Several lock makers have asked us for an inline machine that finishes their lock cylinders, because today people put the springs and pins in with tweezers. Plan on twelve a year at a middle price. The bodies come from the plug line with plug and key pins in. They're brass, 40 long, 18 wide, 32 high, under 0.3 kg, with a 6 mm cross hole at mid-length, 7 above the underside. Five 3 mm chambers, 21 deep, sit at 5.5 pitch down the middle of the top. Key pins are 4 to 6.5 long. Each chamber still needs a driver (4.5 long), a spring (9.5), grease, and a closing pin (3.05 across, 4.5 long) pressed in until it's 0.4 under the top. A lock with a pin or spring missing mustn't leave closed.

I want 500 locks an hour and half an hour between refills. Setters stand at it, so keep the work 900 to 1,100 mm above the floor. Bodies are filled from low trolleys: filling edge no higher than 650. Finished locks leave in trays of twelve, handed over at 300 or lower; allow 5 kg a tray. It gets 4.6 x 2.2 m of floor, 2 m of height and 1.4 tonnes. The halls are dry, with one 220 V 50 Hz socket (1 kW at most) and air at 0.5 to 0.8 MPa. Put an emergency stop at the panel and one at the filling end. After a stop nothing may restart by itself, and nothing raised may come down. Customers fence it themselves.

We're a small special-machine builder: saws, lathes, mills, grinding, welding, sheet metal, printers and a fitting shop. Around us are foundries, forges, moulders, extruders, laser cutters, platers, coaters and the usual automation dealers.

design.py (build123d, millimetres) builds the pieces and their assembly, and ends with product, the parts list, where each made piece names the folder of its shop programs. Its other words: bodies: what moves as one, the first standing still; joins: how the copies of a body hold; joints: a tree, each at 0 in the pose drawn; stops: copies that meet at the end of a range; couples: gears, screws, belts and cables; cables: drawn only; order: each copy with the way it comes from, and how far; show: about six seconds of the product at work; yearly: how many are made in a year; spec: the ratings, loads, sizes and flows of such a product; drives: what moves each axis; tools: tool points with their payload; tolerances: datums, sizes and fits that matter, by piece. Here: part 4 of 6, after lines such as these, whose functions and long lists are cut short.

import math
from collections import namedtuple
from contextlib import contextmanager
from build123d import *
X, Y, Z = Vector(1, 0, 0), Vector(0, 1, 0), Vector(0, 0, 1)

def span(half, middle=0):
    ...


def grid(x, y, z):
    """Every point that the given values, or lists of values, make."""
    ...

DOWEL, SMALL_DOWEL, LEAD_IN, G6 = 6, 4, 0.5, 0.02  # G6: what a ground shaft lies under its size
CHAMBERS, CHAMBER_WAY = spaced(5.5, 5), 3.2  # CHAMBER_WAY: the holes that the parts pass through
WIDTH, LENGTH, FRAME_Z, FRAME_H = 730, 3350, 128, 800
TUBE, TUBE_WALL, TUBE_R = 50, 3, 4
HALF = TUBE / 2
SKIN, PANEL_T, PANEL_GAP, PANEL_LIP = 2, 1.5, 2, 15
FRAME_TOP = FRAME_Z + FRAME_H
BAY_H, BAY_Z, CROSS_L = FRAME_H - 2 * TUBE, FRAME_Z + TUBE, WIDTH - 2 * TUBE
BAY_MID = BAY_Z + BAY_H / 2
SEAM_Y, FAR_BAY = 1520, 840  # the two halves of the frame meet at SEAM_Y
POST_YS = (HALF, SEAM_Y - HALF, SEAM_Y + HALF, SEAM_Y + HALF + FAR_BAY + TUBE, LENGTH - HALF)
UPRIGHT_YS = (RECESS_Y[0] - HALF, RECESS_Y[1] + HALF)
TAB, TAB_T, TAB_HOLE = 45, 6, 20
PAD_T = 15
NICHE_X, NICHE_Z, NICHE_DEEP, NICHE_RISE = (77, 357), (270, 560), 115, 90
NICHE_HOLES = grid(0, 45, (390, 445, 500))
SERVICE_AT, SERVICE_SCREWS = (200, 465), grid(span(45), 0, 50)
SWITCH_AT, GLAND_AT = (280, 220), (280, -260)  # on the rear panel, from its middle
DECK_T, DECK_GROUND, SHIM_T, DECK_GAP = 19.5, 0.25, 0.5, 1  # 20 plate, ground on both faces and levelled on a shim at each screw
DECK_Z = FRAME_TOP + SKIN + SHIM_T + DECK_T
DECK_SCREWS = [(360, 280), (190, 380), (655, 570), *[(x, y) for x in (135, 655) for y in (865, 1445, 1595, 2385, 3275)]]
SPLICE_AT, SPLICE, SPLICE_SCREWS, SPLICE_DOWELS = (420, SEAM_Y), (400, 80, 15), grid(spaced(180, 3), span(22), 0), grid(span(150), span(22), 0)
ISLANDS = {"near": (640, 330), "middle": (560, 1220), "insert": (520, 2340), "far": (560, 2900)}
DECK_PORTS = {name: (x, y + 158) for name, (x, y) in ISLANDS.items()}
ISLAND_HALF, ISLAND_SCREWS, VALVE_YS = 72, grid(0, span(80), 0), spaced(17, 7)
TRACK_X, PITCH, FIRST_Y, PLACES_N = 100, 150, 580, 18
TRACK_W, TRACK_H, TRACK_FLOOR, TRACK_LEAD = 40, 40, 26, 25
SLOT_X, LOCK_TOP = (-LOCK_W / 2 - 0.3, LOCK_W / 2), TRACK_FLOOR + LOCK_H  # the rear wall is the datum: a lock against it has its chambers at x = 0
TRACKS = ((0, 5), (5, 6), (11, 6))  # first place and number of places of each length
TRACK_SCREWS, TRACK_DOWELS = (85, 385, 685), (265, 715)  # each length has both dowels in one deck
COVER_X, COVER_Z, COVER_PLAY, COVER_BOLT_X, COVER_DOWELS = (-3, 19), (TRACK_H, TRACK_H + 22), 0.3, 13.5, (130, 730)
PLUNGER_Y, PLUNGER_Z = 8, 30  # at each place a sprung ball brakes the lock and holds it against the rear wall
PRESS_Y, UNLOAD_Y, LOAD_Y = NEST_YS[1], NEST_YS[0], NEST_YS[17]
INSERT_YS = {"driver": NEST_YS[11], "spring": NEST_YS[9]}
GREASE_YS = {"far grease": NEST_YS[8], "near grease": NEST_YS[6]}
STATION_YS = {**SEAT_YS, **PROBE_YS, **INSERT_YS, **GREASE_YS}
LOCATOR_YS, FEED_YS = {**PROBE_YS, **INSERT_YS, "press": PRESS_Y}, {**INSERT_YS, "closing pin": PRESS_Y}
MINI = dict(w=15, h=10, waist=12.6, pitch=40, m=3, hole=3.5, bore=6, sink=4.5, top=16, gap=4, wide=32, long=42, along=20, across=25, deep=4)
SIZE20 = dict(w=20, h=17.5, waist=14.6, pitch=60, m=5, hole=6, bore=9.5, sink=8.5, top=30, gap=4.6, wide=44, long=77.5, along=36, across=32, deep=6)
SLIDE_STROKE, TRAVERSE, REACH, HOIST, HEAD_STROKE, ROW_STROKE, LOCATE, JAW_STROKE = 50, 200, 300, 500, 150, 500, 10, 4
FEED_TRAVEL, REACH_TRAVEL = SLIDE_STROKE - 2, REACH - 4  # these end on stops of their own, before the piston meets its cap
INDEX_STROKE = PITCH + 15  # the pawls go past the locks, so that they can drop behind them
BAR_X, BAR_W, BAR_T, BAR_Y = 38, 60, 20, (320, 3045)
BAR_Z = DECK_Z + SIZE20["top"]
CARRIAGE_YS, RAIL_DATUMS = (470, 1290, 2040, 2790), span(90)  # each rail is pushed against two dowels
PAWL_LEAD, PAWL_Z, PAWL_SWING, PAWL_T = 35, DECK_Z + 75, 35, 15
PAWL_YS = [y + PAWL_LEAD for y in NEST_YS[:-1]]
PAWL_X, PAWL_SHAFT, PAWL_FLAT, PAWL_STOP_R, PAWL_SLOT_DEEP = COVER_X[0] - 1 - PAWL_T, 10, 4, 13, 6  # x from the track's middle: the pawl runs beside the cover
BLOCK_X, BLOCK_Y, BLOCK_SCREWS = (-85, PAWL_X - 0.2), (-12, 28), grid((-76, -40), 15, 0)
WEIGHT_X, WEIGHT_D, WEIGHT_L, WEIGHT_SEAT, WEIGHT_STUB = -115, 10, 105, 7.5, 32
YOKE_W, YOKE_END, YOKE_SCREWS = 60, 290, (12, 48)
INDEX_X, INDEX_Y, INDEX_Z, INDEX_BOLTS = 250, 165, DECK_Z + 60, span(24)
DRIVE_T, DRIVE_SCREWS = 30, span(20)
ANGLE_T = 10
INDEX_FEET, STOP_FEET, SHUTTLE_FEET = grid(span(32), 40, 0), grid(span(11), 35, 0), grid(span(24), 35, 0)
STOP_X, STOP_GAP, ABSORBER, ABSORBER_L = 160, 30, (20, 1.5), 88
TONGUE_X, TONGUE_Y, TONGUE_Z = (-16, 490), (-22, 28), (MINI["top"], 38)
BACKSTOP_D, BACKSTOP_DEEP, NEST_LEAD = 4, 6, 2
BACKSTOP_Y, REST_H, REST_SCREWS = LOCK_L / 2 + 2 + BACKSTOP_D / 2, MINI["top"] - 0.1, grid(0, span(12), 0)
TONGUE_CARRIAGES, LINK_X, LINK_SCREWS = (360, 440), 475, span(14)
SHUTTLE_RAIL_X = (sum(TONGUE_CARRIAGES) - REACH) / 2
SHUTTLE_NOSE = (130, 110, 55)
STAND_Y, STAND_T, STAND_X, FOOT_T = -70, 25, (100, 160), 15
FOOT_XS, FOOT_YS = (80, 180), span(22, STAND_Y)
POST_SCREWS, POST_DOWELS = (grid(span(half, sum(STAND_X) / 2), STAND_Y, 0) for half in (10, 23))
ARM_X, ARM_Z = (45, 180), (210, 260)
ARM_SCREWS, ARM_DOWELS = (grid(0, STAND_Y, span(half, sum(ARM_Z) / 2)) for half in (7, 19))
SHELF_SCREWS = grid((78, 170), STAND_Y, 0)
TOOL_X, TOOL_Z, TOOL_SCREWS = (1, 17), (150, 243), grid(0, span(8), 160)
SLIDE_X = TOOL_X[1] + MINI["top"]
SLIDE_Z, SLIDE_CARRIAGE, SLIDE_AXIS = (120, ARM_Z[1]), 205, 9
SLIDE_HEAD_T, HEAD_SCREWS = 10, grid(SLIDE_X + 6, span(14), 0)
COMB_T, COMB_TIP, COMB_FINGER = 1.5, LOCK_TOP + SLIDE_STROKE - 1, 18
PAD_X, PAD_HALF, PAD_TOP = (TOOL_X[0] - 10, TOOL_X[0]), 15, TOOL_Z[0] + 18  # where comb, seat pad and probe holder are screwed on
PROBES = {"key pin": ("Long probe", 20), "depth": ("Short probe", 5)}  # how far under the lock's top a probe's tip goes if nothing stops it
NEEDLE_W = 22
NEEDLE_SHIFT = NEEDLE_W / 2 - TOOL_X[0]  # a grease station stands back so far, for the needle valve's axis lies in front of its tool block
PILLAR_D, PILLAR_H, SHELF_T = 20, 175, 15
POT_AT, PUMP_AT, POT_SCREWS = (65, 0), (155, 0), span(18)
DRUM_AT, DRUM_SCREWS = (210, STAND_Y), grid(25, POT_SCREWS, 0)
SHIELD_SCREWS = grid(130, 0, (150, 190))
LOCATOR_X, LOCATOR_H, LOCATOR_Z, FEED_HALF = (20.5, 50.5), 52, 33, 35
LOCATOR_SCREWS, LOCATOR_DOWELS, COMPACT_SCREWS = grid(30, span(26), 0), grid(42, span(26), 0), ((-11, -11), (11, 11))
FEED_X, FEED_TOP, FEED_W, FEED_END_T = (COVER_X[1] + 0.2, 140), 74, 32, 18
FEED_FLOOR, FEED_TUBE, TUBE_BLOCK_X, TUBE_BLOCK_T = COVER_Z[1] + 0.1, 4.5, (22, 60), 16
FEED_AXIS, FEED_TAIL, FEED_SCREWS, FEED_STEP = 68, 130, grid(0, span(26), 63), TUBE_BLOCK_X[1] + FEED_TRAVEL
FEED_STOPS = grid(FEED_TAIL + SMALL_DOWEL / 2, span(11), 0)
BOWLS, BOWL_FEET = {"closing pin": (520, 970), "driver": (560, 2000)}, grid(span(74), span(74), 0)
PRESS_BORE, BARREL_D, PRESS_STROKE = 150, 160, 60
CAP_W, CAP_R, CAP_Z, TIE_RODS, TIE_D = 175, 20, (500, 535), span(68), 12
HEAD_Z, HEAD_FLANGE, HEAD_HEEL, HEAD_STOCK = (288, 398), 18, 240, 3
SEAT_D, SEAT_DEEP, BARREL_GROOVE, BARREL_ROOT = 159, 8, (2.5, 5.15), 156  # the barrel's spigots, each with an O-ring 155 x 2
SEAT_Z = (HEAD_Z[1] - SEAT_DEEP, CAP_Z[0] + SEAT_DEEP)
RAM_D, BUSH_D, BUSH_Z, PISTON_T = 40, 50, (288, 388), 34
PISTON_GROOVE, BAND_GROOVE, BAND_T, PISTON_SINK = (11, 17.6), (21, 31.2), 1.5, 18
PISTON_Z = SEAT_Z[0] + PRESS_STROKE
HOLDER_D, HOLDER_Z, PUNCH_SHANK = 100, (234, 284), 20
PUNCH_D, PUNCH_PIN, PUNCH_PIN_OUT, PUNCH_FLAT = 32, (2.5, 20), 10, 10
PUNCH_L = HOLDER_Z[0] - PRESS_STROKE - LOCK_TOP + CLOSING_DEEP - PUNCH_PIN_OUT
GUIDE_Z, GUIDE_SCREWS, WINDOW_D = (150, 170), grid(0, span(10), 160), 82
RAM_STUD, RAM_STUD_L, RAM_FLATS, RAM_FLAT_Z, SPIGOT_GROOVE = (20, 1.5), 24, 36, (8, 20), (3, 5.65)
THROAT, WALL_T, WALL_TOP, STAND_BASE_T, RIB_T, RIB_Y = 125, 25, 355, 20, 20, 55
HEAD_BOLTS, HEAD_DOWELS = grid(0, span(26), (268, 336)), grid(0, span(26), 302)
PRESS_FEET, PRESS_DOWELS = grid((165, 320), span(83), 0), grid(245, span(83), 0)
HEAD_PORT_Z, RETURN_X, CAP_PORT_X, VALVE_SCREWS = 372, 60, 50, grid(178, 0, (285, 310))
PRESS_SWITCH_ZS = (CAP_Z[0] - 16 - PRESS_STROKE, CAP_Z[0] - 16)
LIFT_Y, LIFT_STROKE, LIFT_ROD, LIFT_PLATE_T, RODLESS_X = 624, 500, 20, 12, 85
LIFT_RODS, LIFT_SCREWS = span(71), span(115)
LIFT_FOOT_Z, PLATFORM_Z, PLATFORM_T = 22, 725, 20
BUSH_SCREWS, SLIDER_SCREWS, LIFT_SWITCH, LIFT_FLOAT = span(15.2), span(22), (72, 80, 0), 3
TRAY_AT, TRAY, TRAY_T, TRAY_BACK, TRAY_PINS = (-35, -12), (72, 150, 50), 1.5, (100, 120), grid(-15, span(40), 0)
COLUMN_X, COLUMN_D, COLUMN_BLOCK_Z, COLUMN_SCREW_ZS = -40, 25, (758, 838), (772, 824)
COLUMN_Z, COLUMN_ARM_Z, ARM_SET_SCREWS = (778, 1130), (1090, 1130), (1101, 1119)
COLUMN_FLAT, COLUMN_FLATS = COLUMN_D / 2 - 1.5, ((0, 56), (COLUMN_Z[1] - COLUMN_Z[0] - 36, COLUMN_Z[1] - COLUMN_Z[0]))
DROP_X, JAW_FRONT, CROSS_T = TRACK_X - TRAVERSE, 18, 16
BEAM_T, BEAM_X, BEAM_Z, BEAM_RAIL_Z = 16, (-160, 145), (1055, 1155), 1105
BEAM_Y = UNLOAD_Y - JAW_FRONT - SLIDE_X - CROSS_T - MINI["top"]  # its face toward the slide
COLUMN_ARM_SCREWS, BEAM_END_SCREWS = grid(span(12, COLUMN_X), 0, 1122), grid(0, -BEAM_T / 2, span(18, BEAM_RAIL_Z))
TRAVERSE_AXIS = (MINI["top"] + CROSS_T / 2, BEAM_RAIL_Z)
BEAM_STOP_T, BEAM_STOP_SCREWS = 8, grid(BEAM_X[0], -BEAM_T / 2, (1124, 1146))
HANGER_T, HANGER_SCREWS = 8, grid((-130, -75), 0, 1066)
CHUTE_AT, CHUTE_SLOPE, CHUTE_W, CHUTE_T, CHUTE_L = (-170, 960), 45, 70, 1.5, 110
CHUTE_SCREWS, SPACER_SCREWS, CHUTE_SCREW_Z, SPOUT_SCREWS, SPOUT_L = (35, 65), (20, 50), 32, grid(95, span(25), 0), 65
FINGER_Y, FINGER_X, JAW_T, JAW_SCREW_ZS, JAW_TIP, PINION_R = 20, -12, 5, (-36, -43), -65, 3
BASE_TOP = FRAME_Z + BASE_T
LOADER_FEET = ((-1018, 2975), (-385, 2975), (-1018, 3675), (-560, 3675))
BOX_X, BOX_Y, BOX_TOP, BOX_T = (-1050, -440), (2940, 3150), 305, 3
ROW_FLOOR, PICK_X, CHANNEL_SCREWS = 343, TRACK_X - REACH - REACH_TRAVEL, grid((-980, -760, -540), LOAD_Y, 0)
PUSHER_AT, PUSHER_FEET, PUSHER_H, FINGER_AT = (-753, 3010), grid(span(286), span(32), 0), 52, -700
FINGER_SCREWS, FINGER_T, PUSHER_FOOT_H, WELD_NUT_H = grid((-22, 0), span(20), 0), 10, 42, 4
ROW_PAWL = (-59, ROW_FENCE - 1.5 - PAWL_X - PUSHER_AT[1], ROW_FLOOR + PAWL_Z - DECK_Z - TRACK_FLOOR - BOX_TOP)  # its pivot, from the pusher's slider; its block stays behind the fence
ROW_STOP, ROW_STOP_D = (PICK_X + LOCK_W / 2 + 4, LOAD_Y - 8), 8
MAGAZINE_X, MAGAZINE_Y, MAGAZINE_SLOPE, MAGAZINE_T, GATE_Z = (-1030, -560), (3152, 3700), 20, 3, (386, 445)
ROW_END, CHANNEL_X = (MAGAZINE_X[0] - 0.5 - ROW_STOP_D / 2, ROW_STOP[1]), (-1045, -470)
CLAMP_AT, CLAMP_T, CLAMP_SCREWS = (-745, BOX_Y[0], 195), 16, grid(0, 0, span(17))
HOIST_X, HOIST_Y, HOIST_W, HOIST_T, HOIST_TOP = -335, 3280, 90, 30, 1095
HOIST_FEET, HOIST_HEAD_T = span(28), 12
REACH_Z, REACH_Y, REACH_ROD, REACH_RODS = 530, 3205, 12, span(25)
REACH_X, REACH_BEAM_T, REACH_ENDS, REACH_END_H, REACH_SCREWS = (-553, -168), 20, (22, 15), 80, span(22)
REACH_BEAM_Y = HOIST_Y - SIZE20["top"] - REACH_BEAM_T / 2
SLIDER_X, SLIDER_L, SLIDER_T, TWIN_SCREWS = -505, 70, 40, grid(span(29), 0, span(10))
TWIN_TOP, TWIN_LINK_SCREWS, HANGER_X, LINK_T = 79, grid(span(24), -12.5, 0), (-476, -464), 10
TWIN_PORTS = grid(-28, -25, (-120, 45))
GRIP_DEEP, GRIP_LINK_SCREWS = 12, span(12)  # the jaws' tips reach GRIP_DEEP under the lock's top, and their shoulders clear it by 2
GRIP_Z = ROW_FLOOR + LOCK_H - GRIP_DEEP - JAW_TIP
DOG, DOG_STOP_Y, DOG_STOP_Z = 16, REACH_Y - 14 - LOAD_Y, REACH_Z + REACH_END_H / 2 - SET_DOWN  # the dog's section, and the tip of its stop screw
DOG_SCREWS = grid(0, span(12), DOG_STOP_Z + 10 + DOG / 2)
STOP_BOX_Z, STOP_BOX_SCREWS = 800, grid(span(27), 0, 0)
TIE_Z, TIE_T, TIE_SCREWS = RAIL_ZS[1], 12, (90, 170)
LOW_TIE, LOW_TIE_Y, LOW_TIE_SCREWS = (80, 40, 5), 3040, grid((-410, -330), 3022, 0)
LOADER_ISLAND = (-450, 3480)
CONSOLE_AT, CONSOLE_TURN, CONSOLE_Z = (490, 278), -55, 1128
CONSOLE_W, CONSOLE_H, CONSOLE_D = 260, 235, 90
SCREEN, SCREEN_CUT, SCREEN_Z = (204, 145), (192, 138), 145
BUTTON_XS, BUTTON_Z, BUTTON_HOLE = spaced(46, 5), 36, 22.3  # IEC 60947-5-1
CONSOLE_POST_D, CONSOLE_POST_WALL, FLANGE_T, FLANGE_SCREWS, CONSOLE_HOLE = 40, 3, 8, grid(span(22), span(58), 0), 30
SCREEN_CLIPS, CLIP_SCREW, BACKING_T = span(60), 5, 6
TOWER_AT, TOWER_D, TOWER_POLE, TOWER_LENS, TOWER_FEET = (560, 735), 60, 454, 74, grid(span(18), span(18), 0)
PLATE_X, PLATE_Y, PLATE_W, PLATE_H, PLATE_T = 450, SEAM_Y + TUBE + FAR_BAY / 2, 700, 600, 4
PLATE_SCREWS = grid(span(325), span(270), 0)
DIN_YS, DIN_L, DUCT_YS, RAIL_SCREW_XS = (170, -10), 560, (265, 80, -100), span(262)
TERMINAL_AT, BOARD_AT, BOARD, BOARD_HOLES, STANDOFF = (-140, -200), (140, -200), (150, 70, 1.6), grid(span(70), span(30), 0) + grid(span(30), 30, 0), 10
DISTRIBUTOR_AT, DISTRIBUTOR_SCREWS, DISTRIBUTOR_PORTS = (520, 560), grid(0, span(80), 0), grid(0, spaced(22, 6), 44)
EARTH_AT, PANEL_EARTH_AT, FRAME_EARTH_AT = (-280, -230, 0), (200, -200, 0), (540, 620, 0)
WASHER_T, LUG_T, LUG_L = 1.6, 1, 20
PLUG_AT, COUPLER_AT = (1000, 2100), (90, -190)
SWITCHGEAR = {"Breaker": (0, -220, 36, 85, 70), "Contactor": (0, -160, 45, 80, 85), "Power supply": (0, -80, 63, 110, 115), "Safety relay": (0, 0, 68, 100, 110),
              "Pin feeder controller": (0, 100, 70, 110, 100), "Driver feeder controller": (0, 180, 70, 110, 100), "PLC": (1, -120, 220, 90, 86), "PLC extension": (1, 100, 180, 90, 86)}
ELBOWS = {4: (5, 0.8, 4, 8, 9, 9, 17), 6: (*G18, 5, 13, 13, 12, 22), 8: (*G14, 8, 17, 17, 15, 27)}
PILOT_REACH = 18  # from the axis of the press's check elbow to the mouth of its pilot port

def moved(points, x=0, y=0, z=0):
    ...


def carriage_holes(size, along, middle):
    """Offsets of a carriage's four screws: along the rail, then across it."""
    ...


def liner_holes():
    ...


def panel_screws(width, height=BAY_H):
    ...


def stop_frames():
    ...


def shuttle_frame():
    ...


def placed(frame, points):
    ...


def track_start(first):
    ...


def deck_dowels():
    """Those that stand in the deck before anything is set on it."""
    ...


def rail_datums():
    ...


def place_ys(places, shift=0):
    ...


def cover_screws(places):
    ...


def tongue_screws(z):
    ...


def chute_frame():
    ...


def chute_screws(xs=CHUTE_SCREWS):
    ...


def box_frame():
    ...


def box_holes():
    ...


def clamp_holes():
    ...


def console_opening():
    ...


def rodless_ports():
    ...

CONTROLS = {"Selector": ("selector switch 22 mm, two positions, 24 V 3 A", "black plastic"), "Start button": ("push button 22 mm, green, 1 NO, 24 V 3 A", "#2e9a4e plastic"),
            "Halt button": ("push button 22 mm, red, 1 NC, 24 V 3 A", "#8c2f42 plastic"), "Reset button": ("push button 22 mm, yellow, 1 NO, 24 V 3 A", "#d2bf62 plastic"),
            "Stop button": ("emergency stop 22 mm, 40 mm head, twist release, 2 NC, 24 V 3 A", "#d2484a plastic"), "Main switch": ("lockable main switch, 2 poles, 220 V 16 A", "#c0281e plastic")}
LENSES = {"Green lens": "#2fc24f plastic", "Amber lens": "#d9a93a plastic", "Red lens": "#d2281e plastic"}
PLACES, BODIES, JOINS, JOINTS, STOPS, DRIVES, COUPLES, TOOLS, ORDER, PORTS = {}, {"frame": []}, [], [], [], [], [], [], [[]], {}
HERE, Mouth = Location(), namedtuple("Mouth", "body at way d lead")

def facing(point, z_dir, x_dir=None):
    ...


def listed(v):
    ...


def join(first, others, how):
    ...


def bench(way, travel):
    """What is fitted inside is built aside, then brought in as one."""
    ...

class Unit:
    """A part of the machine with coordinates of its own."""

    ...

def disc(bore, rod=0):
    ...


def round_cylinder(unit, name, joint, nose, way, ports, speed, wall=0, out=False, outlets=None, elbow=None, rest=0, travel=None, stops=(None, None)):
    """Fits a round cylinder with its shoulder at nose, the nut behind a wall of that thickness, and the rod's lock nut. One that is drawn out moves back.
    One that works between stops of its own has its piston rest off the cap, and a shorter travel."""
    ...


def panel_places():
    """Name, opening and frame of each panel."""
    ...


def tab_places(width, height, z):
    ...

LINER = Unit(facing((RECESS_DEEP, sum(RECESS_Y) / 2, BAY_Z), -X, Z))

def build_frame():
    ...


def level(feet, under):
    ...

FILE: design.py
def build_side_lift():
    lift = Unit(Location((0, LIFT_Y, 0)))
    car, low, top = lift.sub(body="side lift"), BAY_Z + LIFT_PLATE_T, BAY_Z + BAY_H - LIFT_PLATE_T
    join("Recess liner-1", LINER.fit("Liner grommet", liner_holes(), travel=20), "snap")
    with bench(-X, 200):
        pair = lift.fit("Rodless tube", (RODLESS_X, 0, low)), car.fit("Rodless slider", (RODLESS_X, 0, PLATFORM_Z + PLATFORM_T), same_step=True)
        platform = car.fit("Platform", (0, 0, PLATFORM_Z), -Z, 600)
        car.screws(6, 30, moved(grid(SLIDER_SCREWS, SLIDER_SCREWS, PLATFORM_Z), RODLESS_X), Z)
        car.fit("Flanged bush", grid(HALF, LIFT_RODS, PLATFORM_Z), -Z, 90)
        car.screws(5, 20, [p for y in LIFT_RODS for p in moved(grid(BUSH_SCREWS, BUSH_SCREWS, PLATFORM_Z - 8), HALF, y)], Z)
        car.dowels(DOWEL, 24, moved(TRAY_PINS, *TRAY_AT, PLATFORM_Z + PLATFORM_T + 8), -Z, platform)
        join(car.fit("Tray", (*TRAY_AT, PLATFORM_Z + PLATFORM_T), travel=60), platform, "rests")
        car.fit("Proximity switch", moved([LIFT_SWITCH], z=PLATFORM_Z + PLATFORM_T), travel=70)
        lift.fit("Lift plate", (0, 0, BAY_Z), -Z, 30)
        lift.fit("Lift sleeve", (RODLESS_X, 0, top - LIFT_FLOAT), Z, 30)
        lift.fit("Lift top plate", (0, 0, top), Z, 30)
        PORTS["side lift"] = lift.elbows(6, moved(rodless_ports(), RODLESS_X, 0, low), Y, (X, X), "Bleed elbow 6 mm")
    PORTS["side lift"].append(lift.mouth((RODLESS_X + 12.7, 12.7, low + rodless_ports()[1][2] - 4), X + Y, 3, 20))
    PORTS["lift switch"] = car.mouth(moved([LIFT_SWITCH], z=PLATFORM_Z + PLATFORM_T + 20)[0], Z, 5)
    lift.screws(6, 20, grid(HALF, LIFT_SCREWS, low), -Z)
    lift.screws(6, 20, grid(HALF, LIFT_SCREWS, top), Z)
    lift.fit("Lift shaft", grid(HALF, LIFT_RODS, LIFT_FOOT_Z), Z, 920)
    lift.screws(5, 12, grid(HALF - LIFT_ROD / 2 - 12, LIFT_RODS, (BAY_Z + LIFT_PLATE_T / 2, top + LIFT_PLATE_T / 2)), X, "Set screw")
    lift.fit("Lift tie", (HALF, 0, LIFT_FOOT_Z - 8), -X, 80)
    lift.screws(8, 20, grid(HALF, LIFT_RODS, LIFT_FOOT_Z - 8), Z)
    lift.axis("side lift", -Z, (0, LIFT_STROKE), pair, disc(32), 300, (RODLESS_X, 0, PLATFORM_Z))
    TOOLS.append({"on": "Tray-1", "at": listed(lift.point((*TRAY_AT, PLATFORM_Z + PLATFORM_T))), "payload_kg": 5})
    return platform


ELECTRICS = Unit(facing((PLATE_X + HALF + PLATE_T, PLATE_Y, BAY_MID), X, Y))


def earth_stud(unit, sheet):
    """Through a sheet whose inner face lies on z = 0; gives where the wire leaves its lug."""
    unit.screws(6, 12 if sheet < 3 else 16, [(0, 0, -sheet)], Z, "Button screw")
    unit.fit("Lock washer", travel=20)
    unit.fit("Earth lug", (0, 0, WASHER_T), travel=20)
    unit.nuts("ISO4032 M6", [(0, 0, WASHER_T + LUG_T)], Z)
    return unit.mouth((0, -LUG_L, WASHER_T + 3), -Y, 4)

def build_electrics():
    cabinet, shop = ELECTRICS, Unit()
    PORTS["frame earth"] = earth_stud(shop.sub(Location(moved([FRAME_EARTH_AT], 0, POST_YS[2] + HALF, FRAME_Z)[0])), SKIN)
    with bench(X, 300):
        cabinet.fit("Mounting plate")
        rails = cabinet.fit("DIN rail", grid(0, DIN_YS, 0), travel=20)
        cabinet.screws(4, 6, grid(RAIL_SCREW_XS, DIN_YS, 1), -Z)
        cabinet.fit("Wire duct", grid(0, DUCT_YS, 0), travel=20)
        cabinet.screws(4, 6, grid(RAIL_SCREW_XS, DUCT_YS, 2), -Z)
        for name, (row, x, *_) in SWITCHGEAR.items():
            join(cabinet.fit(name, (x, DIN_YS[row], 0), travel=130), rails[row], "snap")
        cabinet.fit("Terminal strip", (*TERMINAL_AT, 0), travel=20)
        cabinet.screws(4, 8, moved(grid(span(100), 0, 4), *TERMINAL_AT), -Z)
        cabinet.fit("Standoff", moved(BOARD_HOLES, *BOARD_AT), travel=20)
        cabinet.fit("Distribution board", (*BOARD_AT, STANDOFF), travel=20)
        cabinet.screws(3, 6, moved(BOARD_HOLES, *BOARD_AT, STANDOFF + BOARD[2]), -Z)
        PORTS["plate earth"] = earth_stud(cabinet.sub(Location(EARTH_AT)), PLATE_T)
    cabinet.screws(6, 12, PLATE_SCREWS, -Z)
    shop.fit("Distributor", (*DISTRIBUTOR_AT, FRAME_Z))
    shop.screws(6, 40, moved(DISTRIBUTOR_SCREWS, *DISTRIBUTOR_AT, FRAME_Z + 30), -Z)
    shop.detour(Z * 100, X * 300)
    shop.nuts("ISO4032 M6", moved(DISTRIBUTOR_SCREWS, *DISTRIBUTOR_AT, FRAME_Z - SKIN), -Z)


DECK = Unit(Location((0, 0, DECK_Z)))


def deck_at(y):
    return "Near deck-1" if y < SEAM_Y else "Far deck-1"


def build_deck():
    DECK.fit("Deck shim", [(x, y, -DECK_T - SHIM_T) for x, y in DECK_SCREWS], travel=20)
    DECK.fit("Near deck", (0, 0, -DECK_T))
    DECK.fit("Far deck", (0, SEAM_Y, -DECK_T))
    for points, length in ((deck_dowels(), 24), (rail_datums(), 16)):
        for x, y, _ in points:
            DECK.dowels(DOWEL, length, [(x, y, -12)], Z, deck_at(y))
    DECK.fit("Splice plate", (*SPLICE_AT, 0), travel=40)
    DECK.screws(8, 30, moved(SPLICE_SCREWS, *SPLICE_AT, SPLICE[2]), -Z)
    DECK.screws(10, 40, DECK.washers(10, [(x, y, 0) for x, y in DECK_SCREWS]), -Z)
    for x, y in DECK_PORTS.values():
        join(DECK.fit("Cable bush", (x, y, 0), travel=30), deck_at(y), "press")
    for first, count in TRACKS:
        length, kind = DECK.sub(Location((TRACK_X, track_start(first), 0))), "Long" if count == TRACKS[1][1] else "Short"
        bar = length.fit(f"{kind} track", travel=60)
        length.screws(6, 30, grid(0, TRACK_SCREWS, TRACK_FLOOR - 7), -Z)
        length.fit("Ball plunger", [facing((SLOT_X[0] - 0.25, y, PLUNGER_Z), X) for y in place_ys(count, PLUNGER_Y)], -X, 30)
        length.dowels(SMALL_DOWEL, 16, grid(COVER_BOLT_X, COVER_DOWELS, TRACK_H - 8), Z, bar)
        length.fit(f"{kind} cover", travel=30)
        length.screws(4, 30, moved(cover_screws(count), z=COVER_Z[1]), -Z)


def build_pawl(name, seat, hanging=True):
    """One pawl with its shaft, weight and bearing block; it pushes toward -y. A weight that has no room to hang points ahead."""
    swing = seat.sub(body=name)
    axle = swing.sub(HERE if hanging else Rot(-90, 0, 0))
    with bench(Z, 80):
        stop = seat.dowels(DOWEL, 16, [(PAWL_X + 5 - 16, PAWL_STOP_R, 0)], X, seat.fit("Pawl block"))[0]
        shaft = axle.fit("Pawl shaft", way=-X, travel=110)
        pawl = swing.fit("Pawl", (PAWL_X, 0, 0), X, 30)
        swing.screws(5, 8, [(PAWL_X + PAWL_T / 2, 0, 8 + (PAWL_FLAT if hanging else PAWL_SHAFT / 2 - 0.02))], -Z, "Set screw")
        join(axle.fit("Pawl weight", (WEIGHT_X, 0, -WEIGHT_SEAT), -Z, 30), shaft, "glue")  # retaining compound
    seat.screws(6, 40, moved(BLOCK_SCREWS, z=BAR_Z + BAR_T - PAWL_Z + 33), -Z)
    JOINTS.append({"name": name, "type": "hinge", "on": seat.body, "moves": name, "at": listed(seat.point((0, 0, 0))), "axis": listed(seat.way(-X)), "range": [0, PAWL_SWING]})
    STOPS.extend({"joint": name, "at": end, "between": [pawl, stop]} for end in (0, PAWL_SWING))


def build_transfer():
    moving, bar_mid = Unit(body="index"), BAR_Z + BAR_T / 2
    for y in CARRIAGE_YS:
        DECK.rail("Index", (BAR_X, y + INDEX_STROKE / 2, 0), Y, Z, 20)
    moving.fit("Index carriage", [facing((BAR_X, y, DECK_Z), Z, Y) for y in CARRIAGE_YS], -Y, 110)
    absorbers = []
    for frame in stop_frames():
        stop = DECK.sub(frame)
        stop.fit("Stop bracket")
        stop.screws(6, 20, moved(STOP_FEET, z=ANGLE_T), -Z)
        absorbers.append(stop.fit("Shock absorber", facing((0, STOP_GAP, bar_mid - DECK_Z), Y), -Y, 50))
        stop.nuts("ISO4035 M20x1.5", [(0, 0, bar_mid - DECK_Z)], -Y, 70)
    moving.fit("Slide bar", (BAR_X, BAR_Y[0], BAR_Z))
    moving.screws(5, 25, [p for y in CARRIAGE_YS for p in grid(*reversed(carriage_holes(SIZE20, y, BAR_X)), BAR_Z + BAR_T)], -Z)
    yoke = moving.fit("Yoke", (BAR_X + BAR_W / 2, BAR_Y[0], BAR_Z))
    moving.screws(8, 75, moved(grid(BAR_X - BAR_W / 2, YOKE_SCREWS, bar_mid), y=BAR_Y[0]), X)
    drive = moving.sub(Location((INDEX_X, BAR_Y[0], INDEX_Z)))
    drive.fit("Drive block", way=-Y)
    drive.screws(8, 45, grid(DRIVE_SCREWS, -DRIVE_T, bar_mid - INDEX_Z), Y)
    drive.fit("Floating joint", facing((0, -DRIVE_T - 65, 0), Y), -Y, 50)
    body = Unit(facing((INDEX_X, INDEX_Y, INDEX_Z), Y, Z))
    with bench(-Y, 120):
        DECK.fit("Index bracket", (INDEX_X, INDEX_Y, 0))
        body.fit("Index caps", way=-Z, travel=110)
        pair = body.fit("Index barrel", same_step=True), body.sub(body="index").fit("Index rod", same_step=True)
        body.screws(6, 20, grid(INDEX_BOLTS, INDEX_BOLTS, ANGLE_T), -Z)
        body.sub(body="index").nuts("ISO4035 M16x1.5", [(0, 0, 52)], Z, 40)
        PORTS["index"] = body.elbows(8, grid(0, 32.5, (-20, -280)), Y, (-Z, Z)) + [body.mouth((0, 34, -90), Y, 3)]
    DECK.screws(8, 25, moved(INDEX_FEET, INDEX_X, INDEX_Y, ANGLE_T), -Z)
    body.axis("index", Z, (0, INDEX_STROKE), pair, disc(50, 20), 300, stops=[(yoke, absorber) for absorber in absorbers])
    for k, y in enumerate(PAWL_YS, 1):
        build_pawl(f"pawl {k}", moving.sub(Location((TRACK_X, y, PAWL_Z))))


def build_shuttle():
    place = DECK.sub(Location((TRACK_X, LOAD_Y, 0)))
    moving = place.sub(body="shuttle")
    place.rail("Shuttle", (SHUTTLE_RAIL_X, 0, 0), X, Z, 12)
    moving.fit("Shuttle carriage", grid(TONGUE_CARRIAGES, 0, 0), X, 140)
    place.fit("Tongue rest", travel=40)
    place.screws(6, 20, moved(REST_SCREWS, z=REST_H - 7), -Z)
    moving.dowels(BACKSTOP_D, 16, [(0, BACKSTOP_Y, TRACK_FLOOR - BACKSTOP_DEEP)], Z, moving.fit("Shuttle tongue"))  # the pawl rides over the lock, which this pin holds back
    moving.screws(3, 20, tongue_screws(TONGUE_Z[1] - 5.5), -Z)
    moving.fit("Shuttle link", (LINK_X, 0, 0))
    moving.screws(6, 35, grid(LINK_X, LINK_SCREWS, TONGUE_Z[1] + 23), -Z)
    with bench(-X, 60):
        DECK.fit("Shuttle bracket", shuttle_frame())
        round_cylinder(place, "Reach", "shuttle", SHUTTLE_NOSE, X, Z, 500, ANGLE_T, True, (-X, -X))
    DECK.detour(X * -30, Z * 100)
    DECK.sub(shuttle_frame()).screws(6, 20, moved(SHUTTLE_FEET, z=ANGLE_T), -Z)


def build_slide(unit, name, speed=200):
    """Rail, tool block and cylinder of an upright slide, on the plate that is there."""
    moving = unit.sub(body=name)
    along, across = carriage_holes(MINI, SLIDE_CARRIAGE, 0)
    unit.rail("Slide", (SLIDE_X, 0, SLIDE_CARRIAGE - SLIDE_STROKE / 2), Z, -X, 10)
    moving.fit("Slide carriage", facing((SLIDE_X, 0, SLIDE_CARRIAGE), -X, Z), Z, 70)
    moving.fit("Tool block", way=-X, travel=40)
    moving.screws(3, 16, grid(TOOL_X[0] + 3.5, across, along), X)
    with bench(unit.way(Z), 60):
        unit.fit("Slide head", (0, 0, SLIDE_Z[1]))
        round_cylinder(unit, "Slide", name, (SLIDE_AXIS, 0, SLIDE_Z[1] + SLIDE_HEAD_T), -Z, X, speed, SLIDE_HEAD_T)
    unit.screws(5, 20, moved(HEAD_SCREWS, z=SLIDE_Z[1] + SLIDE_HEAD_T), -Z)
    return moving


def build_station(name, y):
    grease = name in GREASE_YS
    unit = DECK.sub(Location((TRACK_X + NEEDLE_SHIFT * grease, y, 0)))
    with bench(Z, 400):
        post = unit.fit("Station post")
        unit.dowels(DOWEL, 16, moved(POST_DOWELS, z=FOOT_T + 8), -Z, post)
        unit.dowels(DOWEL, 16, moved(POST_DOWELS, z=ARM_Z[0] - 8), Z, post)
        unit.fit("Station foot", way=-Z, travel=30)
        unit.screws(8, 20, moved(POST_SCREWS, z=8.5), Z)
        arm = unit.fit("Station arm")
        unit.screws(8, 55, moved(POST_SCREWS, z=ARM_Z[1] - 9), -Z)
        unit.dowels(SMALL_DOWEL, 16, moved(ARM_DOWELS, x=ARM_X[0] + 8), -X, arm)
        unit.fit("Slide plate", way=-X, travel=30)
        unit.screws(6, 16, moved(ARM_SCREWS, x=SLIDE_X + 6.5), X)
        moving = build_slide(unit, name, 100 if grease else 200)
        if grease:
            moving.fit("Needle valve", (TOOL_X[0], 0, 0), -X, 30)
            moving.screws(4, 30, moved(TOOL_SCREWS, x=TOOL_X[0] - NEEDLE_W), X)
        elif name in INSERT_YS:
            moving.fit("Comb", way=-X, travel=30)
            moving.screws(4, 10, moved(TOOL_SCREWS, x=TOOL_X[0] - COMB_T), X)
        else:
            moving.fit("Probe holder" if name in PROBES else "Seat pad", way=-X, travel=30)
            moving.screws(4, 25, moved(TOOL_SCREWS, x=PAD_X[0]), X)
            if name in PROBES:
                moving.fit(PROBES[name][0], grid(0, CHAMBERS, 0), -Z, 20)
    unit.screws(8, 30, grid(FOOT_XS, FOOT_YS, FOOT_T), -Z)
    if grease:
        shelf = unit.sub(Location((0, 0, ARM_Z[1] + PILLAR_H)))
        unit.fit("Pillar", moved(SHELF_SCREWS, z=ARM_Z[1]), travel=30)
        with bench(Z, 60):
            shelf.fit("Pot shelf")
            shelf.fit("Grease pot", (*POT_AT, SHELF_T), travel=30)
            shelf.fit("Grease pump", (*PUMP_AT, SHELF_T), travel=30)
            shelf.screws(6, 25, [p for at in (POT_AT, PUMP_AT) for p in moved(grid(0, POT_SCREWS, 0), *at)], Z)
            PORTS[f"{name} pots"] = shelf.elbows(6, [(*POT_AT, SHELF_T + 255), (*PUMP_AT, SHELF_T + 175)], Z, (X, X), "Pot elbow")
        shelf.screws(8, 30, moved(SHELF_SCREWS, z=SHELF_T), -Z)
    if name == "near grease":
        unit.fit("Splash shield", (0, STAND_Y - STAND_T / 2, 0), -Y, 30)
        unit.screws(6, 16, moved(SHIELD_SCREWS, y=STAND_Y - STAND_T / 2 - 3), Y, "Button screw")
    if name == "spring":
        shelf = unit.sub(Location((0, 0, ARM_Z[1])))
        shelf.fit("Drum shelf", travel=200)
        shelf.screws(8, 30, moved(SHELF_SCREWS, z=SHELF_T), -Z, "Countersunk screw")
        shelf.fit("Spring drum", (*DRUM_AT, SHELF_T), travel=30)
        shelf.screws(6, 25, moved(DRUM_SCREWS, *DRUM_AT), Z)
    return unit


def build_locator(name, y):
    """Under the press its ports face the other way, and its hoses leave downward."""
    unit, joint = DECK.sub(Location((TRACK_X, y, 0))), f"{name} locator"
    body = unit.sub(facing((LOCATOR_X[1], 0, LOCATOR_Z), -X, -Z if name == "press" else Z))
    moving = body.sub(body=joint)
    unit.fit("Locator block", travel=70)
    with bench(X, 60):
        pair = body.fit("Compact cylinder"), moving.fit("Compact rod", same_step=True)
        moving.fit("Locator pin", (0, 0, 6), travel=20)
    unit.screws(4, 55, [(LOCATOR_X[1] + 47, dy, LOCATOR_Z + z) for dy, z in COMPACT_SCREWS], -X)
    PORTS[joint] = body.elbows(4, grid(0, 17.75, (-6, -41)), Y, (X, X) if name == "press" else (-Z - 0.9 * X, -Z), "Bleed elbow 4 mm") + [body.mouth((16, 0, -47), -Z, 3)]
    body.axis(joint, Z, (0, LOCATE), pair, disc(20), 70)
    if y not in FEED_YS.values():
        unit.screws(6, 60, moved(LOCATOR_SCREWS, z=LOCATOR_H), -Z)


def build_feed(name, y):
    """On the locator block; two dowels run through the guide into that and into the tube block."""
    unit, joint = DECK.sub(Location((TRACK_X, y, 0))), f"{name} feed"
    with bench(Z, 60):
        guide = unit.fit("Feed guide")
        unit.dowels(DOWEL, 40, moved(LOCATOR_DOWELS, z=LOCATOR_H - 9), Z, guide)
        backs = unit.dowels(SMALL_DOWEL, 16, moved(FEED_STOPS, z=LOCATOR_H + 2), Z, guide)
    slide = unit.sub(body=joint).fit("Spring slide" if name == "spring" else "Feed slide", travel=30)
    lid = unit.fit("Spring tube block" if name == "spring" else "Tube block", travel=30)
    unit.screws(6, 100, moved(LOCATOR_SCREWS, z=FEED_TOP + TUBE_BLOCK_T), -Z)
    with bench(X, 60):
        unit.fit("Feed end", (FEED_X[1], 0, 0))
        round_cylinder(unit, "Slide", joint, (FEED_X[1] + FEED_END_T, 0, FEED_AXIS), -X, Z, 200, rest=(SLIDE_STROKE - FEED_TRAVEL) / 2, travel=FEED_TRAVEL, stops=((slide, backs[0]), (slide, lid)))
    unit.screws(5, 20, moved(FEED_SCREWS, x=FEED_X[1] + FEED_END_T - 6), -X)


def build_press():
    unit = DECK.sub(Location((TRACK_X, PRESS_Y, 0)))
    moving = unit.sub(body="press")
    with bench(X, 170):
        base, wall = unit.fit("Press base"), unit.fit("Press wall")
        join(wall, base, "weld")
        for rib in unit.fit("Press rib", grid(0, span(RIB_Y), 0), X, 250):
            join(rib, [base, wall], "weld")
    unit.screws(12, 35, moved(PRESS_FEET, z=STAND_BASE_T), -Z)
    unit.dowels(DOWEL, 30, moved(PRESS_DOWELS, z=-12), Z, deck_at(PRESS_Y))  # the stand is set to the track and screwed down, then base and deck are reamed as one
    unit.fit("Punch guide", way=-X, travel=30)
    unit.screws(8, 40, moved(GUIDE_SCREWS, x=THROAT + WALL_T), -X)
    with bench(-X, 60):
        head = unit.fit("Press head")
        unit.dowels(10, 40, moved(HEAD_DOWELS, x=THROAT - 20), X, head)
        with bench(Z, 130):
            bush = unit.fit("Ram bush", (0, 0, BUSH_Z[0]))
            join(unit.fit("Ram seal", (0, 0, BUSH_Z[1] - 8), travel=20), bush, "press")  # the O-rings only lie in their grooves
        join(bush, head, "press")
        with bench(Z, 20):
            barrel = unit.fit("Press barrel", (0, 0, SEAT_Z[0]))
            for z, way in zip(SEAT_Z, (-Z, Z)):
                join(unit.fit("Barrel seal", (0, 0, z - way.Z * sum(BARREL_GROOVE) / 2), way, 20), barrel, "press")
        with bench(Z, 260):
            join(moving.fit("Press ram", (0, 0, HOLDER_Z[1])), moving.fit("Spigot seal", (0, 0, PISTON_Z + sum(SPIGOT_GROOVE) / 2), travel=20), "press")
            piston = moving.fit("Press piston", (0, 0, PISTON_Z), travel=20)
            moving.screws(12, 50, [(0, 0, SEAT_Z[1] - PISTON_SINK)], -Z)
            join(moving.fit("Piston magnet", (0, 0, PISTON_Z + PISTON_T), travel=30), piston, "glue")
            join(moving.fit("Piston seal", (0, 0, PISTON_Z + sum(PISTON_GROOVE) / 2), travel=50), piston, "press")
            moving.fit("Wear band", (0, 0, PISTON_Z + BAND_GROOVE[0] + 0.1))
            moving.wound()
        rods = unit.fit("Tie rod", grid(TIE_RODS, TIE_RODS, HEAD_Z[1]), travel=30)
        join(rods[-1], unit.fit("Press switch", [Location((TIE_RODS[1], TIE_RODS[1], z), (0, 0, 45)) for z in PRESS_SWITCH_ZS], travel=150), "clamp")
        cap = unit.fit("Press cap", travel=70)
        unit.nuts("ISO4032 M12", unit.washers(12, grid(TIE_RODS, TIE_RODS, CAP_Z[1])), Z)
        moving.fit("Tool holder", (0, 0, HOLDER_Z[0]), -Z, 60)
        punch = moving.fit("Punch", (0, 0, HOLDER_Z[0]), -Z, 40)
        join(punch, moving.fit("Punch pin", grid(0, CHAMBERS, HOLDER_Z[0] - PUNCH_L - PUNCH_PIN_OUT), -Z, 20), "glue")  # retaining compound
        moving.screws(8, 20, [(-PUNCH_SHANK / 2 + 0.05 - 20, 0, HOLDER_Z[0] + 14)], X, "Set screw")
        PORTS["press"] = unit.elbows(8, [(CAP_PORT_X, 0, CAP_Z[1])], Z, [X + 0.4 * Y]) + unit.elbows(8, [(THROAT, 0, HEAD_PORT_Z)], X, [-Y], "Check elbow")
        PORTS["press"].append(unit.mouth((THROAT + ELBOWS[8][5], 0, HEAD_PORT_Z + PILOT_REACH), Z, 4))
    unit.screws(12, 45, moved(HEAD_BOLTS, x=THROAT + WALL_T), -X)
    unit.fit("Press valve", (0, -RIB_Y - RIB_T / 2, 0), -Y, 40)
    unit.screws(4, 30, moved(VALVE_SCREWS, y=-RIB_Y - RIB_T / 2 - 22), Y)
    unit.axis("press", -Z, (0, PRESS_STROKE), (barrel, piston), disc(PRESS_BORE), 80, (0, 0, PISTON_Z), [(piston, cap), (piston, head)])
    return unit


def build_gripper(unit, name, inward):
    pair = unit.fit("Gripper", way=-X, travel=40),
    sides = [unit.sub(Location((FINGER_X, 0, 0), (0, 0, turn)), body) for turn, body in ((0, name), (180, f"{name} 2"))]
    fingers = [side.fit("Gripper finger", same_step=True) for side in sides]
    pinion = unit.sub(body=f"{name} pinion").fit("Gripper pinion", (FINGER_X, 0, 0), same_step=True)
    unit.screws(4, 35, [(2 * FINGER_X, y, 0) for _, y, _ in TOOL_SCREWS], X)
    for side, sign in zip(sides, (1, -1)):
        jaw = Unit(unit.at, side.body)
        jaw.fit("Jaw", Location((FINGER_X - 5 - JAW_T / 2, sign * FINGER_Y, 0), (0, 0, 180 * ((sign > 0) == inward))), -X, 20)
        jaw.screws(3, 12, grid(FINGER_X - 5 - JAW_T, sign * FINGER_Y, JAW_SCREW_ZS), X)
    PORTS[name] = unit.elbows(4, grid(FINGER_X, span(17), 25), Z, (-X, -X), "Bleed elbow 4 mm") + [unit.mouth((2 * FINGER_X, 0, 15), -X, 3)]
    unit.axis(name, -Y, (0, JAW_STROKE), (*pair, fingers[0]), 80, 50, stops=[(*pair, fingers[0]), fingers])
    unit.axis(f"{name} 2", Y, (0, JAW_STROKE), (*pair, fingers[1]), 0, 50, stops=[(*pair, fingers[1]), fingers])
    JOINTS.append({"name": f"{name} pinion", "type": "hinge", "on": unit.body, "moves": f"{name} pinion", "at": listed(unit.point((FINGER_X, 0, -23))), "axis": listed(unit.way(Z))})
    COUPLES.append({"follows": f"{name} pinion", "drive": name, "ratio": math.degrees(1 / PINION_R), "between": [pinion, fingers[0]], "unit": True})
    COUPLES.append({"follows": f"{name} 2", "drive": f"{name} pinion", "ratio": math.radians(PINION_R), "between": [fingers[1], pinion], "unit": True})
    TOOLS.append({"on": pair[0], "at": listed(unit.point((FINGER_X - 5 - JAW_T / 2, 0, JAW_TIP))), "payload_kg": 0.3})


def build_unloader():
    column, beam = Unit(Location((0, UPRIGHT_YS[0], 0))), Unit(Location((0, BEAM_Y, 0)))
    column.fit("Column block", way=-X)
    column.screws(8, 16, grid(TUBE_WALL, 0, COLUMN_SCREW_ZS), -X)
    column.detour(X * 80)
    column.fit("Column", (COLUMN_X, 0, COLUMN_Z[0]), travel=80)
    column.screws(8, 12, grid(COLUMN_X, COLUMN_FLAT + 12, (COLUMN_BLOCK_Z[1] - 45, COLUMN_BLOCK_Z[1] - 15)), -Y, "Set screw")
    slide = Unit(Location((DROP_X, UNLOAD_Y - JAW_FRONT, DECK_Z), (0, 0, -90)), "traverse")
    with bench(Z, 60):
        beam.fit("Beam")
        column.fit("Column arm", way=-Y, travel=30)
        beam.screws(6, 20, moved(COLUMN_ARM_SCREWS, y=-6.5), -Y)
        with bench(Y, 30):
            beam.fit("Hanger")
            chute = Unit(chute_frame())
            chute.fit("Chute spacer", way=Y, travel=30)
            chute.screws(5, 40, moved(chute_screws(SPACER_SCREWS), y=-7), -Y)
            chute.fit("Chute", way=Y, travel=30)
            chute.screws(5, 10, moved(chute_screws(), y=CHUTE_T), -Y, "Button screw")
            chute.fit("Spout", (SPOUT_SCREWS[0][0] - 12, 0, -CHUTE_T), X, 60)
            chute.screws(4, 8, moved(SPOUT_SCREWS, z=CHUTE_T), -Z, "Button screw")
            chute.nuts("ISO4032 M4", moved(SPOUT_SCREWS, z=-CHUTE_T), -Z)
        beam.screws(5, 16, moved(HANGER_SCREWS, y=HANGER_T), -Y)
        beam.rail("Traverse", (DROP_X + TRAVERSE / 2, 0, BEAM_RAIL_Z), X, Y, 12)
        beam.sub(body="traverse").fit("Traverse carriage", facing((DROP_X, 0, BEAM_RAIL_Z), Y, X), -X, 60)
        beam.fit("Beam stop", way=-X, travel=20)
        beam.screws(5, 16, moved(BEAM_STOP_SCREWS, x=-BEAM_STOP_T), X)
        slide.fit("Cross plate", way=-X, travel=30)
        slide.screws(3, 16, grid(SLIDE_X + 3.5, *carriage_holes(MINI, 0, BEAM_RAIL_Z - DECK_Z)), X)
        with bench(X, 60):
            beam.fit("Beam end", (BEAM_X[1], 0, 0))
            round_cylinder(beam, "Traverse", "traverse", (BEAM_X[1] + 10, *TRAVERSE_AXIS), -X, Z, 300, 10, True, (-Z, -Z))
        beam.screws(6, 20, moved(BEAM_END_SCREWS, x=BEAM_X[1] + 10), -X)
        moving = build_slide(slide, "unloader lift")
        build_gripper(moving.sub(Location((TOOL_X[0], 0, TOOL_SCREWS[0][2]))), "unloader jaws", True)
    column.screws(8, 12, grid(COLUMN_X, -COLUMN_FLAT - 12, ARM_SET_SCREWS), Y, "Set screw")


def build_island(unit):
    unit.fit("Valve island", travel=70)
    unit.screws(5, 16, moved(ISLAND_SCREWS, z=6), -Z)
    return unit

def build_loader():
    shop, post = Unit(), Unit(Location((HOIST_X, HOIST_Y, 0)))
    with bench(-X, 300):
        base = shop.fit("Loader base", (0, 0, FRAME_Z))
        with bench(Z, 100):
            box = shop.fit("Loader box", box_frame())
            join(box, Unit(box_frame()).fit("Weld nut", [Location(p, (0, 0, 30)) for p in moved(box_holes(), z=BOX_T)], travel=180), "weld")
            join(box, Unit(box_frame()).fit("Weld nut", [facing(p, -Y) for p in moved(clamp_holes(), y=-BOX_T)], travel=180), "weld")
        join(box, base, "weld")
        sides = shop.fit("Magazine side", grid((MAGAZINE_X[0] - MAGAZINE_T, MAGAZINE_X[1]), 0, 0))
        join(base, sides, "weld")
        join(shop.fit("Magazine floor", Location((0, MAGAZINE_Y[0], ROW_FLOOR + 1), (MAGAZINE_SLOPE, 0, 0)), travel=250), sides, "weld")
        join(shop.fit("Magazine gate", (0, MAGAZINE_Y[0], 0)), sides, "weld")
        post.fit("Hoist post")
        post.screws(10, 30, grid(HOIST_FEET, HOIST_T / 2, FRAME_Z), Z)
        level([(x, y, 0) for x, y in LOADER_FEET], FRAME_Z)
    shop.screws(8, 30, moved(LOW_TIE_SCREWS, z=BASE_TOP), -Z)
    shop.nuts("ISO4032 M8", moved(LOW_TIE_SCREWS, z=FRAME_Z - LOW_TIE[2]), -Z)
    shop.detour(Z * -20, Y * -60)
    shop.fit("Top tie", (0, LENGTH, TIE_Z), Y, 30)
    shop.screws(6, 20, grid(TIE_SCREWS, LENGTH + TIE_T, TIE_Z), -Y)
    post.fit("Tie spacer", (0, HOIST_T, TIE_Z))
    post.screws(8, 65, grid(HOIST_FEET, LENGTH + TIE_T - HOIST_Y, TIE_Z), -Y)
    post.fit("Stop station", (0, HOIST_T, STOP_BOX_Z), Y, 30)
    post.screws(4, 16, moved(STOP_BOX_SCREWS, y=HOIST_T + 6, z=STOP_BOX_Z), -Y)
    shop.fit("Hose clamp", CLAMP_AT, -Y, 20)
    shop.screws(5, 25, moved(moved(CLAMP_SCREWS, *CLAMP_AT), y=-CLAMP_T), Y, "Button screw")
    channel = shop.fit("Row channel", way=-Y)
    shop.dowels(ROW_STOP_D, 50, [(*ROW_STOP, ROW_FLOOR - 17)], Z, channel)
    shop.dowels(ROW_STOP_D, 30, [(*ROW_END, ROW_FLOOR - 12)], Z, channel)
    shop.screws(5, 35, moved(CHANNEL_SCREWS, z=ROW_FLOOR - 10), -Z)
    row = Unit(Location((*PUSHER_AT, BOX_TOP)))
    slider = row.sub(Location((FINGER_AT - PUSHER_AT[0], 0, 0)), "row pusher")
    pair = row.fit("Pusher body"), slider.fit("Pusher slider", same_step=True)
    row.screws(5, 50, moved(PUSHER_FEET, z=PUSHER_FOOT_H), -Z)
    slider.fit("Row finger", (0, 0, PUSHER_H))
    slider.screws(5, 16, moved(FINGER_SCREWS, z=PUSHER_H + FINGER_T), -Z)
    build_pawl("row pawl", slider.sub(Location(ROW_PAWL, (0, 0, 90))), False)
    PORTS["row pusher"] = row.elbows(4, grid(span(ROW_STROKE / 2 + 36), 0, 48), Z, (-X, X)) + [row.mouth((-ROW_STROKE / 2 - 42, -25, 36), -X, 3)]
    row.axis("row pusher", X, span(ROW_STROKE / 2, PUSHER_AT[0] - FINGER_AT), pair, disc(20), 200)
    post.rail("Post", (0, 0, REACH_Z + HOIST / 2), Z, -Y, 20)
    post.sub(body="hoist").fit("Post carriage", facing((0, 0, REACH_Z), -Y, Z), -Z, 110)
    beam = Unit(Location((0, REACH_BEAM_Y, REACH_Z)), "hoist")
    rods = Unit(Location((0, REACH_Y, REACH_Z)), "hoist")
    head = rods.sub(Location((SLIDER_X, 0, 0)), "reach")
    start, end = REACH_X[0] - REACH_ENDS[0], REACH_X[1] + REACH_ENDS[1]
    beam.fit("Reach beam", way=-Y, travel=40)
    along, across = carriage_holes(SIZE20, 0, HOIST_X)
    beam.screws(5, 20, grid(across, 5.5 - REACH_BEAM_T / 2, along), Y)
    with bench(-Y, 40):
        rods.fit("Reach head", (start, 0, 0))
        round_cylinder(rods, "Reach", "reach", (start, 0, 0), X, Z, 500, outlets=(-Z, Z), travel=REACH_TRAVEL, stops=(None, ("Reach slider-1", "Set screw M8x30-1")))
        with bench(X, 60):
            slider = head.fit("Reach slider")
            join(slider, head.fit("Ball bush", [facing((-28.5, 0, z), X) for z in REACH_RODS], X, 80), "glue")  # retaining compound
        rods.fit("Reach shaft", [facing((start, 0, z), X) for z in REACH_RODS], X, 140)
        rods.fit("Reach tail", (REACH_X[1], 0, 0), X, 30)
        rods.screws(8, 30, [(SLIDER_X + SLIDER_L / 2 + REACH_TRAVEL + 30, 0, 0)], -X, "Set screw")
        rods.nuts("ISO4035 M8", [(end, 0, 0)], X)
        rods.screws(5, 12, grid((start + REACH_ENDS[0] / 2, end - REACH_ENDS[1] / 2), -REACH_ROD / 2 - 12, REACH_RODS), Y, "Set screw")
    beam.screws(6, 35, grid(start, 0, REACH_SCREWS), X)
    beam.screws(6, 25, grid(end, 0, REACH_SCREWS), -X)
    with bench(Z, 60):
        post.fit("Hoist head", (0, 0, HOIST_TOP))
        round_cylinder(post, "Hoist", "hoist", (0, REACH_BEAM_Y - HOIST_Y, HOIST_TOP + HOIST_HEAD_T), -Z, -X, 500, HOIST_HEAD_T, True, (-Z - X, -Z), "Bleed elbow 6 mm")
    post.screws(8, 25, grid(HOIST_FEET, HOIST_T / 2, HOIST_TOP + HOIST_HEAD_T), -Z)
    twin = head.sub(Location((0, -SLIDER_T / 2, 0)))
    rising = twin.sub(body="loader head")
    pair = twin.fit("Twin cylinder", travel=250), rising.fit("Twin rods", same_step=True)
    twin.screws(4, 25, moved(TWIN_SCREWS, y=7.5 - 25), Y)
    PORTS["loader head"] = twin.elbows(4, TWIN_PORTS, -Y, (Z, -X), "Bleed elbow 4 mm") + [twin.mouth((-34, -18, 10), -X, 3)]
    twin.axis("loader head", Z, (0, HEAD_STROKE), pair, 2 * disc(20), 300)
    hanging = Unit(Location((0, LOAD_Y, 0)), "loader head")
    with bench(Z, 60):
        rising.fit("Gripper link", (0, 0, TWIN_TOP))
        hanging.fit("Gripper hanger", way=-Z, travel=30)
        hanging.screws(5, 20, grid(sum(HANGER_X) / 2, GRIP_LINK_SCREWS, REACH_Z + TWIN_TOP + LINK_T), -Z)
        build_gripper(hanging.sub(Location((HANGER_X[0], 0, GRIP_Z))), "loader jaws", False)
        hanging.fit("Head dog", way=X, travel=20)
        hanging.screws(5, 25, moved(DOG_SCREWS, x=HANGER_X[1] + DOG), -X)
        hanging.screws(6, 30, [(HANGER_X[1] + DOG / 2, DOG_STOP_Y, DOG_STOP_Z + 30)], -Z, "Set screw")
        hanging.nuts("ISO4035 M6", [(HANGER_X[1] + DOG / 2, DOG_STOP_Y, DOG_SCREWS[0][2] + DOG / 2)], Z)
    rising.screws(5, 20, moved(TWIN_LINK_SCREWS, z=TWIN_TOP + LINK_T), -Z)


def build_control(panel, name, at, tag):
    """An operator from the front, with its legend plate, and its contacts from behind."""
    if tag:
        panel.fit("Legend plate", (*at, 0), -Z, 20)
    panel.fit(name, (*at, -tag), -Z, 30)
    panel.fit(f"{name} contacts", (*at, PANEL_T), travel=20)


STAND = DECK.sub(Location((*CONSOLE_AT, 0), (0, 0, CONSOLE_TURN)))
CONSOLE = STAND.sub(facing((0, -CONSOLE_D / 2, CONSOLE_Z - DECK_Z + CONSOLE_H / 2), Y, -X))


def build_console():
    high, low = CONSOLE_Z - DECK_Z, -CONSOLE_H / 2
    head = STAND.sub(Location((0, 0, high), (0, 0, 90)))
    with bench(Z, 40):
        post = STAND.fit("Console post", (0, 0, FLANGE_T))
        join(post, [STAND.fit("Console flange", way=-Z, travel=20), head.fit("Console flange", (0, 0, -FLANGE_T), travel=20)], "weld")
        with bench(Z, 40):
            box = CONSOLE.fit("Console box")
            join(box, CONSOLE.fit("Panel tab", tab_places(*console_opening(), CONSOLE_D - PANEL_T - TAB_T), travel=30), "weld")
        head.fit("Console backing", (0, 0, PANEL_T))
        head.detour(Z * 60, X * 120)
        head.screws(6, 16, moved(FLANGE_SCREWS, z=-FLANGE_T), Z)
    STAND.screws(6, 16, moved(FLANGE_SCREWS, z=FLANGE_T), -Z)
    for name, x in sorted(zip(CONTROLS, reversed(BUTTON_XS)), key=lambda control: -abs(control[1])):
        build_control(CONSOLE, name, (x, low + BUTTON_Z), True)
        CONSOLE.detour(Z * 16, Y * 60, Z * 100)
    screen = CONSOLE.sub(Location((0, low + SCREEN_Z, 0)))
    bezel = screen.fit("Screen bezel", way=-Z, travel=50)
    join(screen.fit("Screen glass", same_step=True), bezel, "glue")
    clips = [Location((x, side * (SCREEN_CUT[1] / 2 - 1), 0), (0, 0, 90 - 90 * side)) for x in SCREEN_CLIPS for side in (1, -1)]
    for clip in screen.fit("Screen clip", clips):
        join(clip, bezel, "clamp")
    screen.screws(4, 35, [p for clip in clips for p in placed(clip, [(0, CLIP_SCREW, PANEL_T + 35)])], -Z)
    CONSOLE.fit("Console back", (0, 0, CONSOLE_D - PANEL_T), travel=20)
    CONSOLE.screws(5, 10, moved(panel_screws(*console_opening()), z=CONSOLE_D), -Z, "Button screw")
    tower = DECK.sub(Location((*TOWER_AT, 0)))
    tower.fit("Tower pole", travel=40)
    for k, name in enumerate(LENSES):
        tower.fit(name, (0, 0, TOWER_POLE + (k + 1) * TOWER_LENS), same_step=True)
    tower.screws(5, 16, moved(TOWER_FEET, z=5), -Z)


SERVICE = Unit(Location((SERVICE_AT[0], NICHE_DEEP, SERVICE_AT[1])))


def build_panels():
    shop = Unit()
    for name, opening, frame in panel_places():
        unit = Unit(frame)
        if name == "Niche panel":
            with bench(-Y, 150):
                sheet = unit.fit(name)
                back = shop.fit("Niche back", way=Y, travel=30)
                join(back, sheet, "weld")
                for side in shop.fit("Niche side", grid((NICHE_X[0] - PANEL_T, NICHE_X[1]), 0, 0), Y, 150):
                    join(side, [sheet, back], "weld")
                join(side, shop.fit("Niche grommet", [facing(p, X) for p in moved(NICHE_HOLES, NICHE_X[1])], X, 20), "snap")
                SERVICE.fit("Service unit", way=-Y, travel=130)
                SERVICE.screws(6, 12, moved(SERVICE_SCREWS, y=PANEL_T), -Y)
                SERVICE.nuts("ISO4032 M6", moved(SERVICE_SCREWS, y=-3), -Y, 15)
        elif name == "Switch panel":
            with bench(X, 80):
                unit.fit(name)
                build_control(unit, "Main switch", SWITCH_AT, False)
                unit.fit("Gland", (*GLAND_AT, 0), -Z, 20)
                unit.fit("Gland nut", (*GLAND_AT, PANEL_T), travel=20)
                PORTS["panel earth"] = earth_stud(unit.sub(Location(moved([PANEL_EARTH_AT], z=PANEL_T)[0], (0, 0, -90))), PANEL_T)
        else:
            unit.fit(name, way=-Z, travel=30)
        unit.screws(5, 10, panel_screws(opening), Z, "Button screw")


FEET = build_frame()
build_side_lift()
level(FEET, FRAME_Z - PAD_T)
build_electrics()
build_deck()
build_transfer()
build_shuttle()
for name, y in LOCATOR_YS.items():
    build_locator(name, y)
for name, y in FEED_YS.items():
    build_feed(name, y)
STATIONS = {name: build_station(name, y) for name, y in STATION_YS.items()}
PRESS = build_press()
build_unloader()
for at in BOWLS.values():
    DECK.fit("Bowl drive", (*at, 0), travel=40)
    DECK.screws(8, 25, moved(BOWL_FEET, *at, 12), -Z)
    DECK.fit("Bowl", (*at, 0), travel=40)
    DECK.screws(10, 30, [(*at, 136)], -Z)
VALVES = {name: build_island(DECK.sub(Location((*at, 0)))) for name, at in ISLANDS.items()}
build_console()
build_panels()
build_loader()
VALVES["loader"] = build_island(Unit(Location((*LOADER_ISLAND, BASE_TOP))))
Unit().fit("Plug", (*PLUG_AT, 0))
Unit().fit("Air coupler", (*COUPLER_AT, 0))


# Hoses and cables

BLACK, PALE, CLEAR_TUBE, ORANGE, AIR_BLUE, SHEATH, EARTH = "black rubber", "#e6e6e2 plastic", "clear", "#e8702e plastic", "#2b62b8 plastic", "grey plastic", "#9db52c plastic"
CABLES, SHOP = [], Unit()
HIGH_RUN, LOW_RUN, AISLE = FRAME_TOP - TUBE - 30, BAY_Z + 20, 380  # inside the cabinet, cables run under the top tubes and hoses over the bottom ones


def lay(start, bends, end, finish=BLACK, sweep=150):
    """A line from mouth to mouth that rounds each corner. A corner lies on the frame, or is (body, point); from one body to the next the line hangs in a free loop."""
    knots = [(start.body, start.at), (start.body, start.at + start.way * start.lead), *[(c[0], Vector(c[1])) if isinstance(c, tuple) and len(c) == 2 else ("frame", Vector(c)) for c in bends],
             (end.body, end.at + end.way * end.lead), (end.body, end.at)]
    through = [(start.body, start.at, start.way)]
    legs = [b[1] - a[1] for a, b in zip(knots, knots[1:])]
    turns = [0, *[math.tan(math.radians(a.get_angle(b)) / 2) + 0.02 for a, b in zip(legs, legs[1:])], 0]
    radii = [leg.length / (a + b) for leg, a, b in zip(legs, turns, turns[1:])]
    for k, (before, (body, corner), after) in enumerate(zip(knots, knots[1:], knots[2:])):
        cut = min(sweep, turns[k + 1] * min(radii[k:k + 2]))
        for (other, point), sense in ((before, -1), (after, 1)):
            way = (point - corner).normalized()
            if other == body and (corner + way * cut - through[-1][1]).length > 2 and (corner + way * cut - end.at).length > 2:
                through.append((body, corner + way * cut, way * sense))
    through.append((end.body, end.at, -end.way))
    CABLES.append({"d": start.d, "finish": finish, "through": [[body, [round(c, 1) for c in point], listed(way)] for body, point, way in through]})


def shifted(bends, by):
    return [(c[0], Vector(c[1]) + by) if isinstance(c, tuple) and len(c) == 2 else Vector(c) + by for c in bends]


def valve(island, slot, port, lead=110):
    """Ports 0 and 1 are a valve's outlets, 2 the socket of its cylinder's switches."""
    x, z = ((-20, 60), (-2, 60), (-40, 24))[port]
    return VALVES[island].mouth((x, VALVE_YS[slot], z), Z, 4, lead + 60 - z)


def plumb(joint, island, slot, bends, apart=Y * 6, lead=110, firsts=((), (), ()), finish=BLACK):
    """Both hoses of a cylinder and the lead of its switches, side by side."""
    for port, (start, first) in enumerate(zip(PORTS[joint], firsts)):
        lay(start, [*first, *shifted(bends, apart * (port - 1))], valve(island, slot, port, lead), finish if port < 2 else BLACK)


def over(x, y, height):
    return x, y, DECK_Z + height


def feed_inlet(name, chamber, lead):
    return DECK.mouth((TRACK_X + FEED_TRAVEL, FEED_YS[name] + chamber, FEED_TOP + TUBE_BLOCK_T), Z, FEED_TUBE, lead)
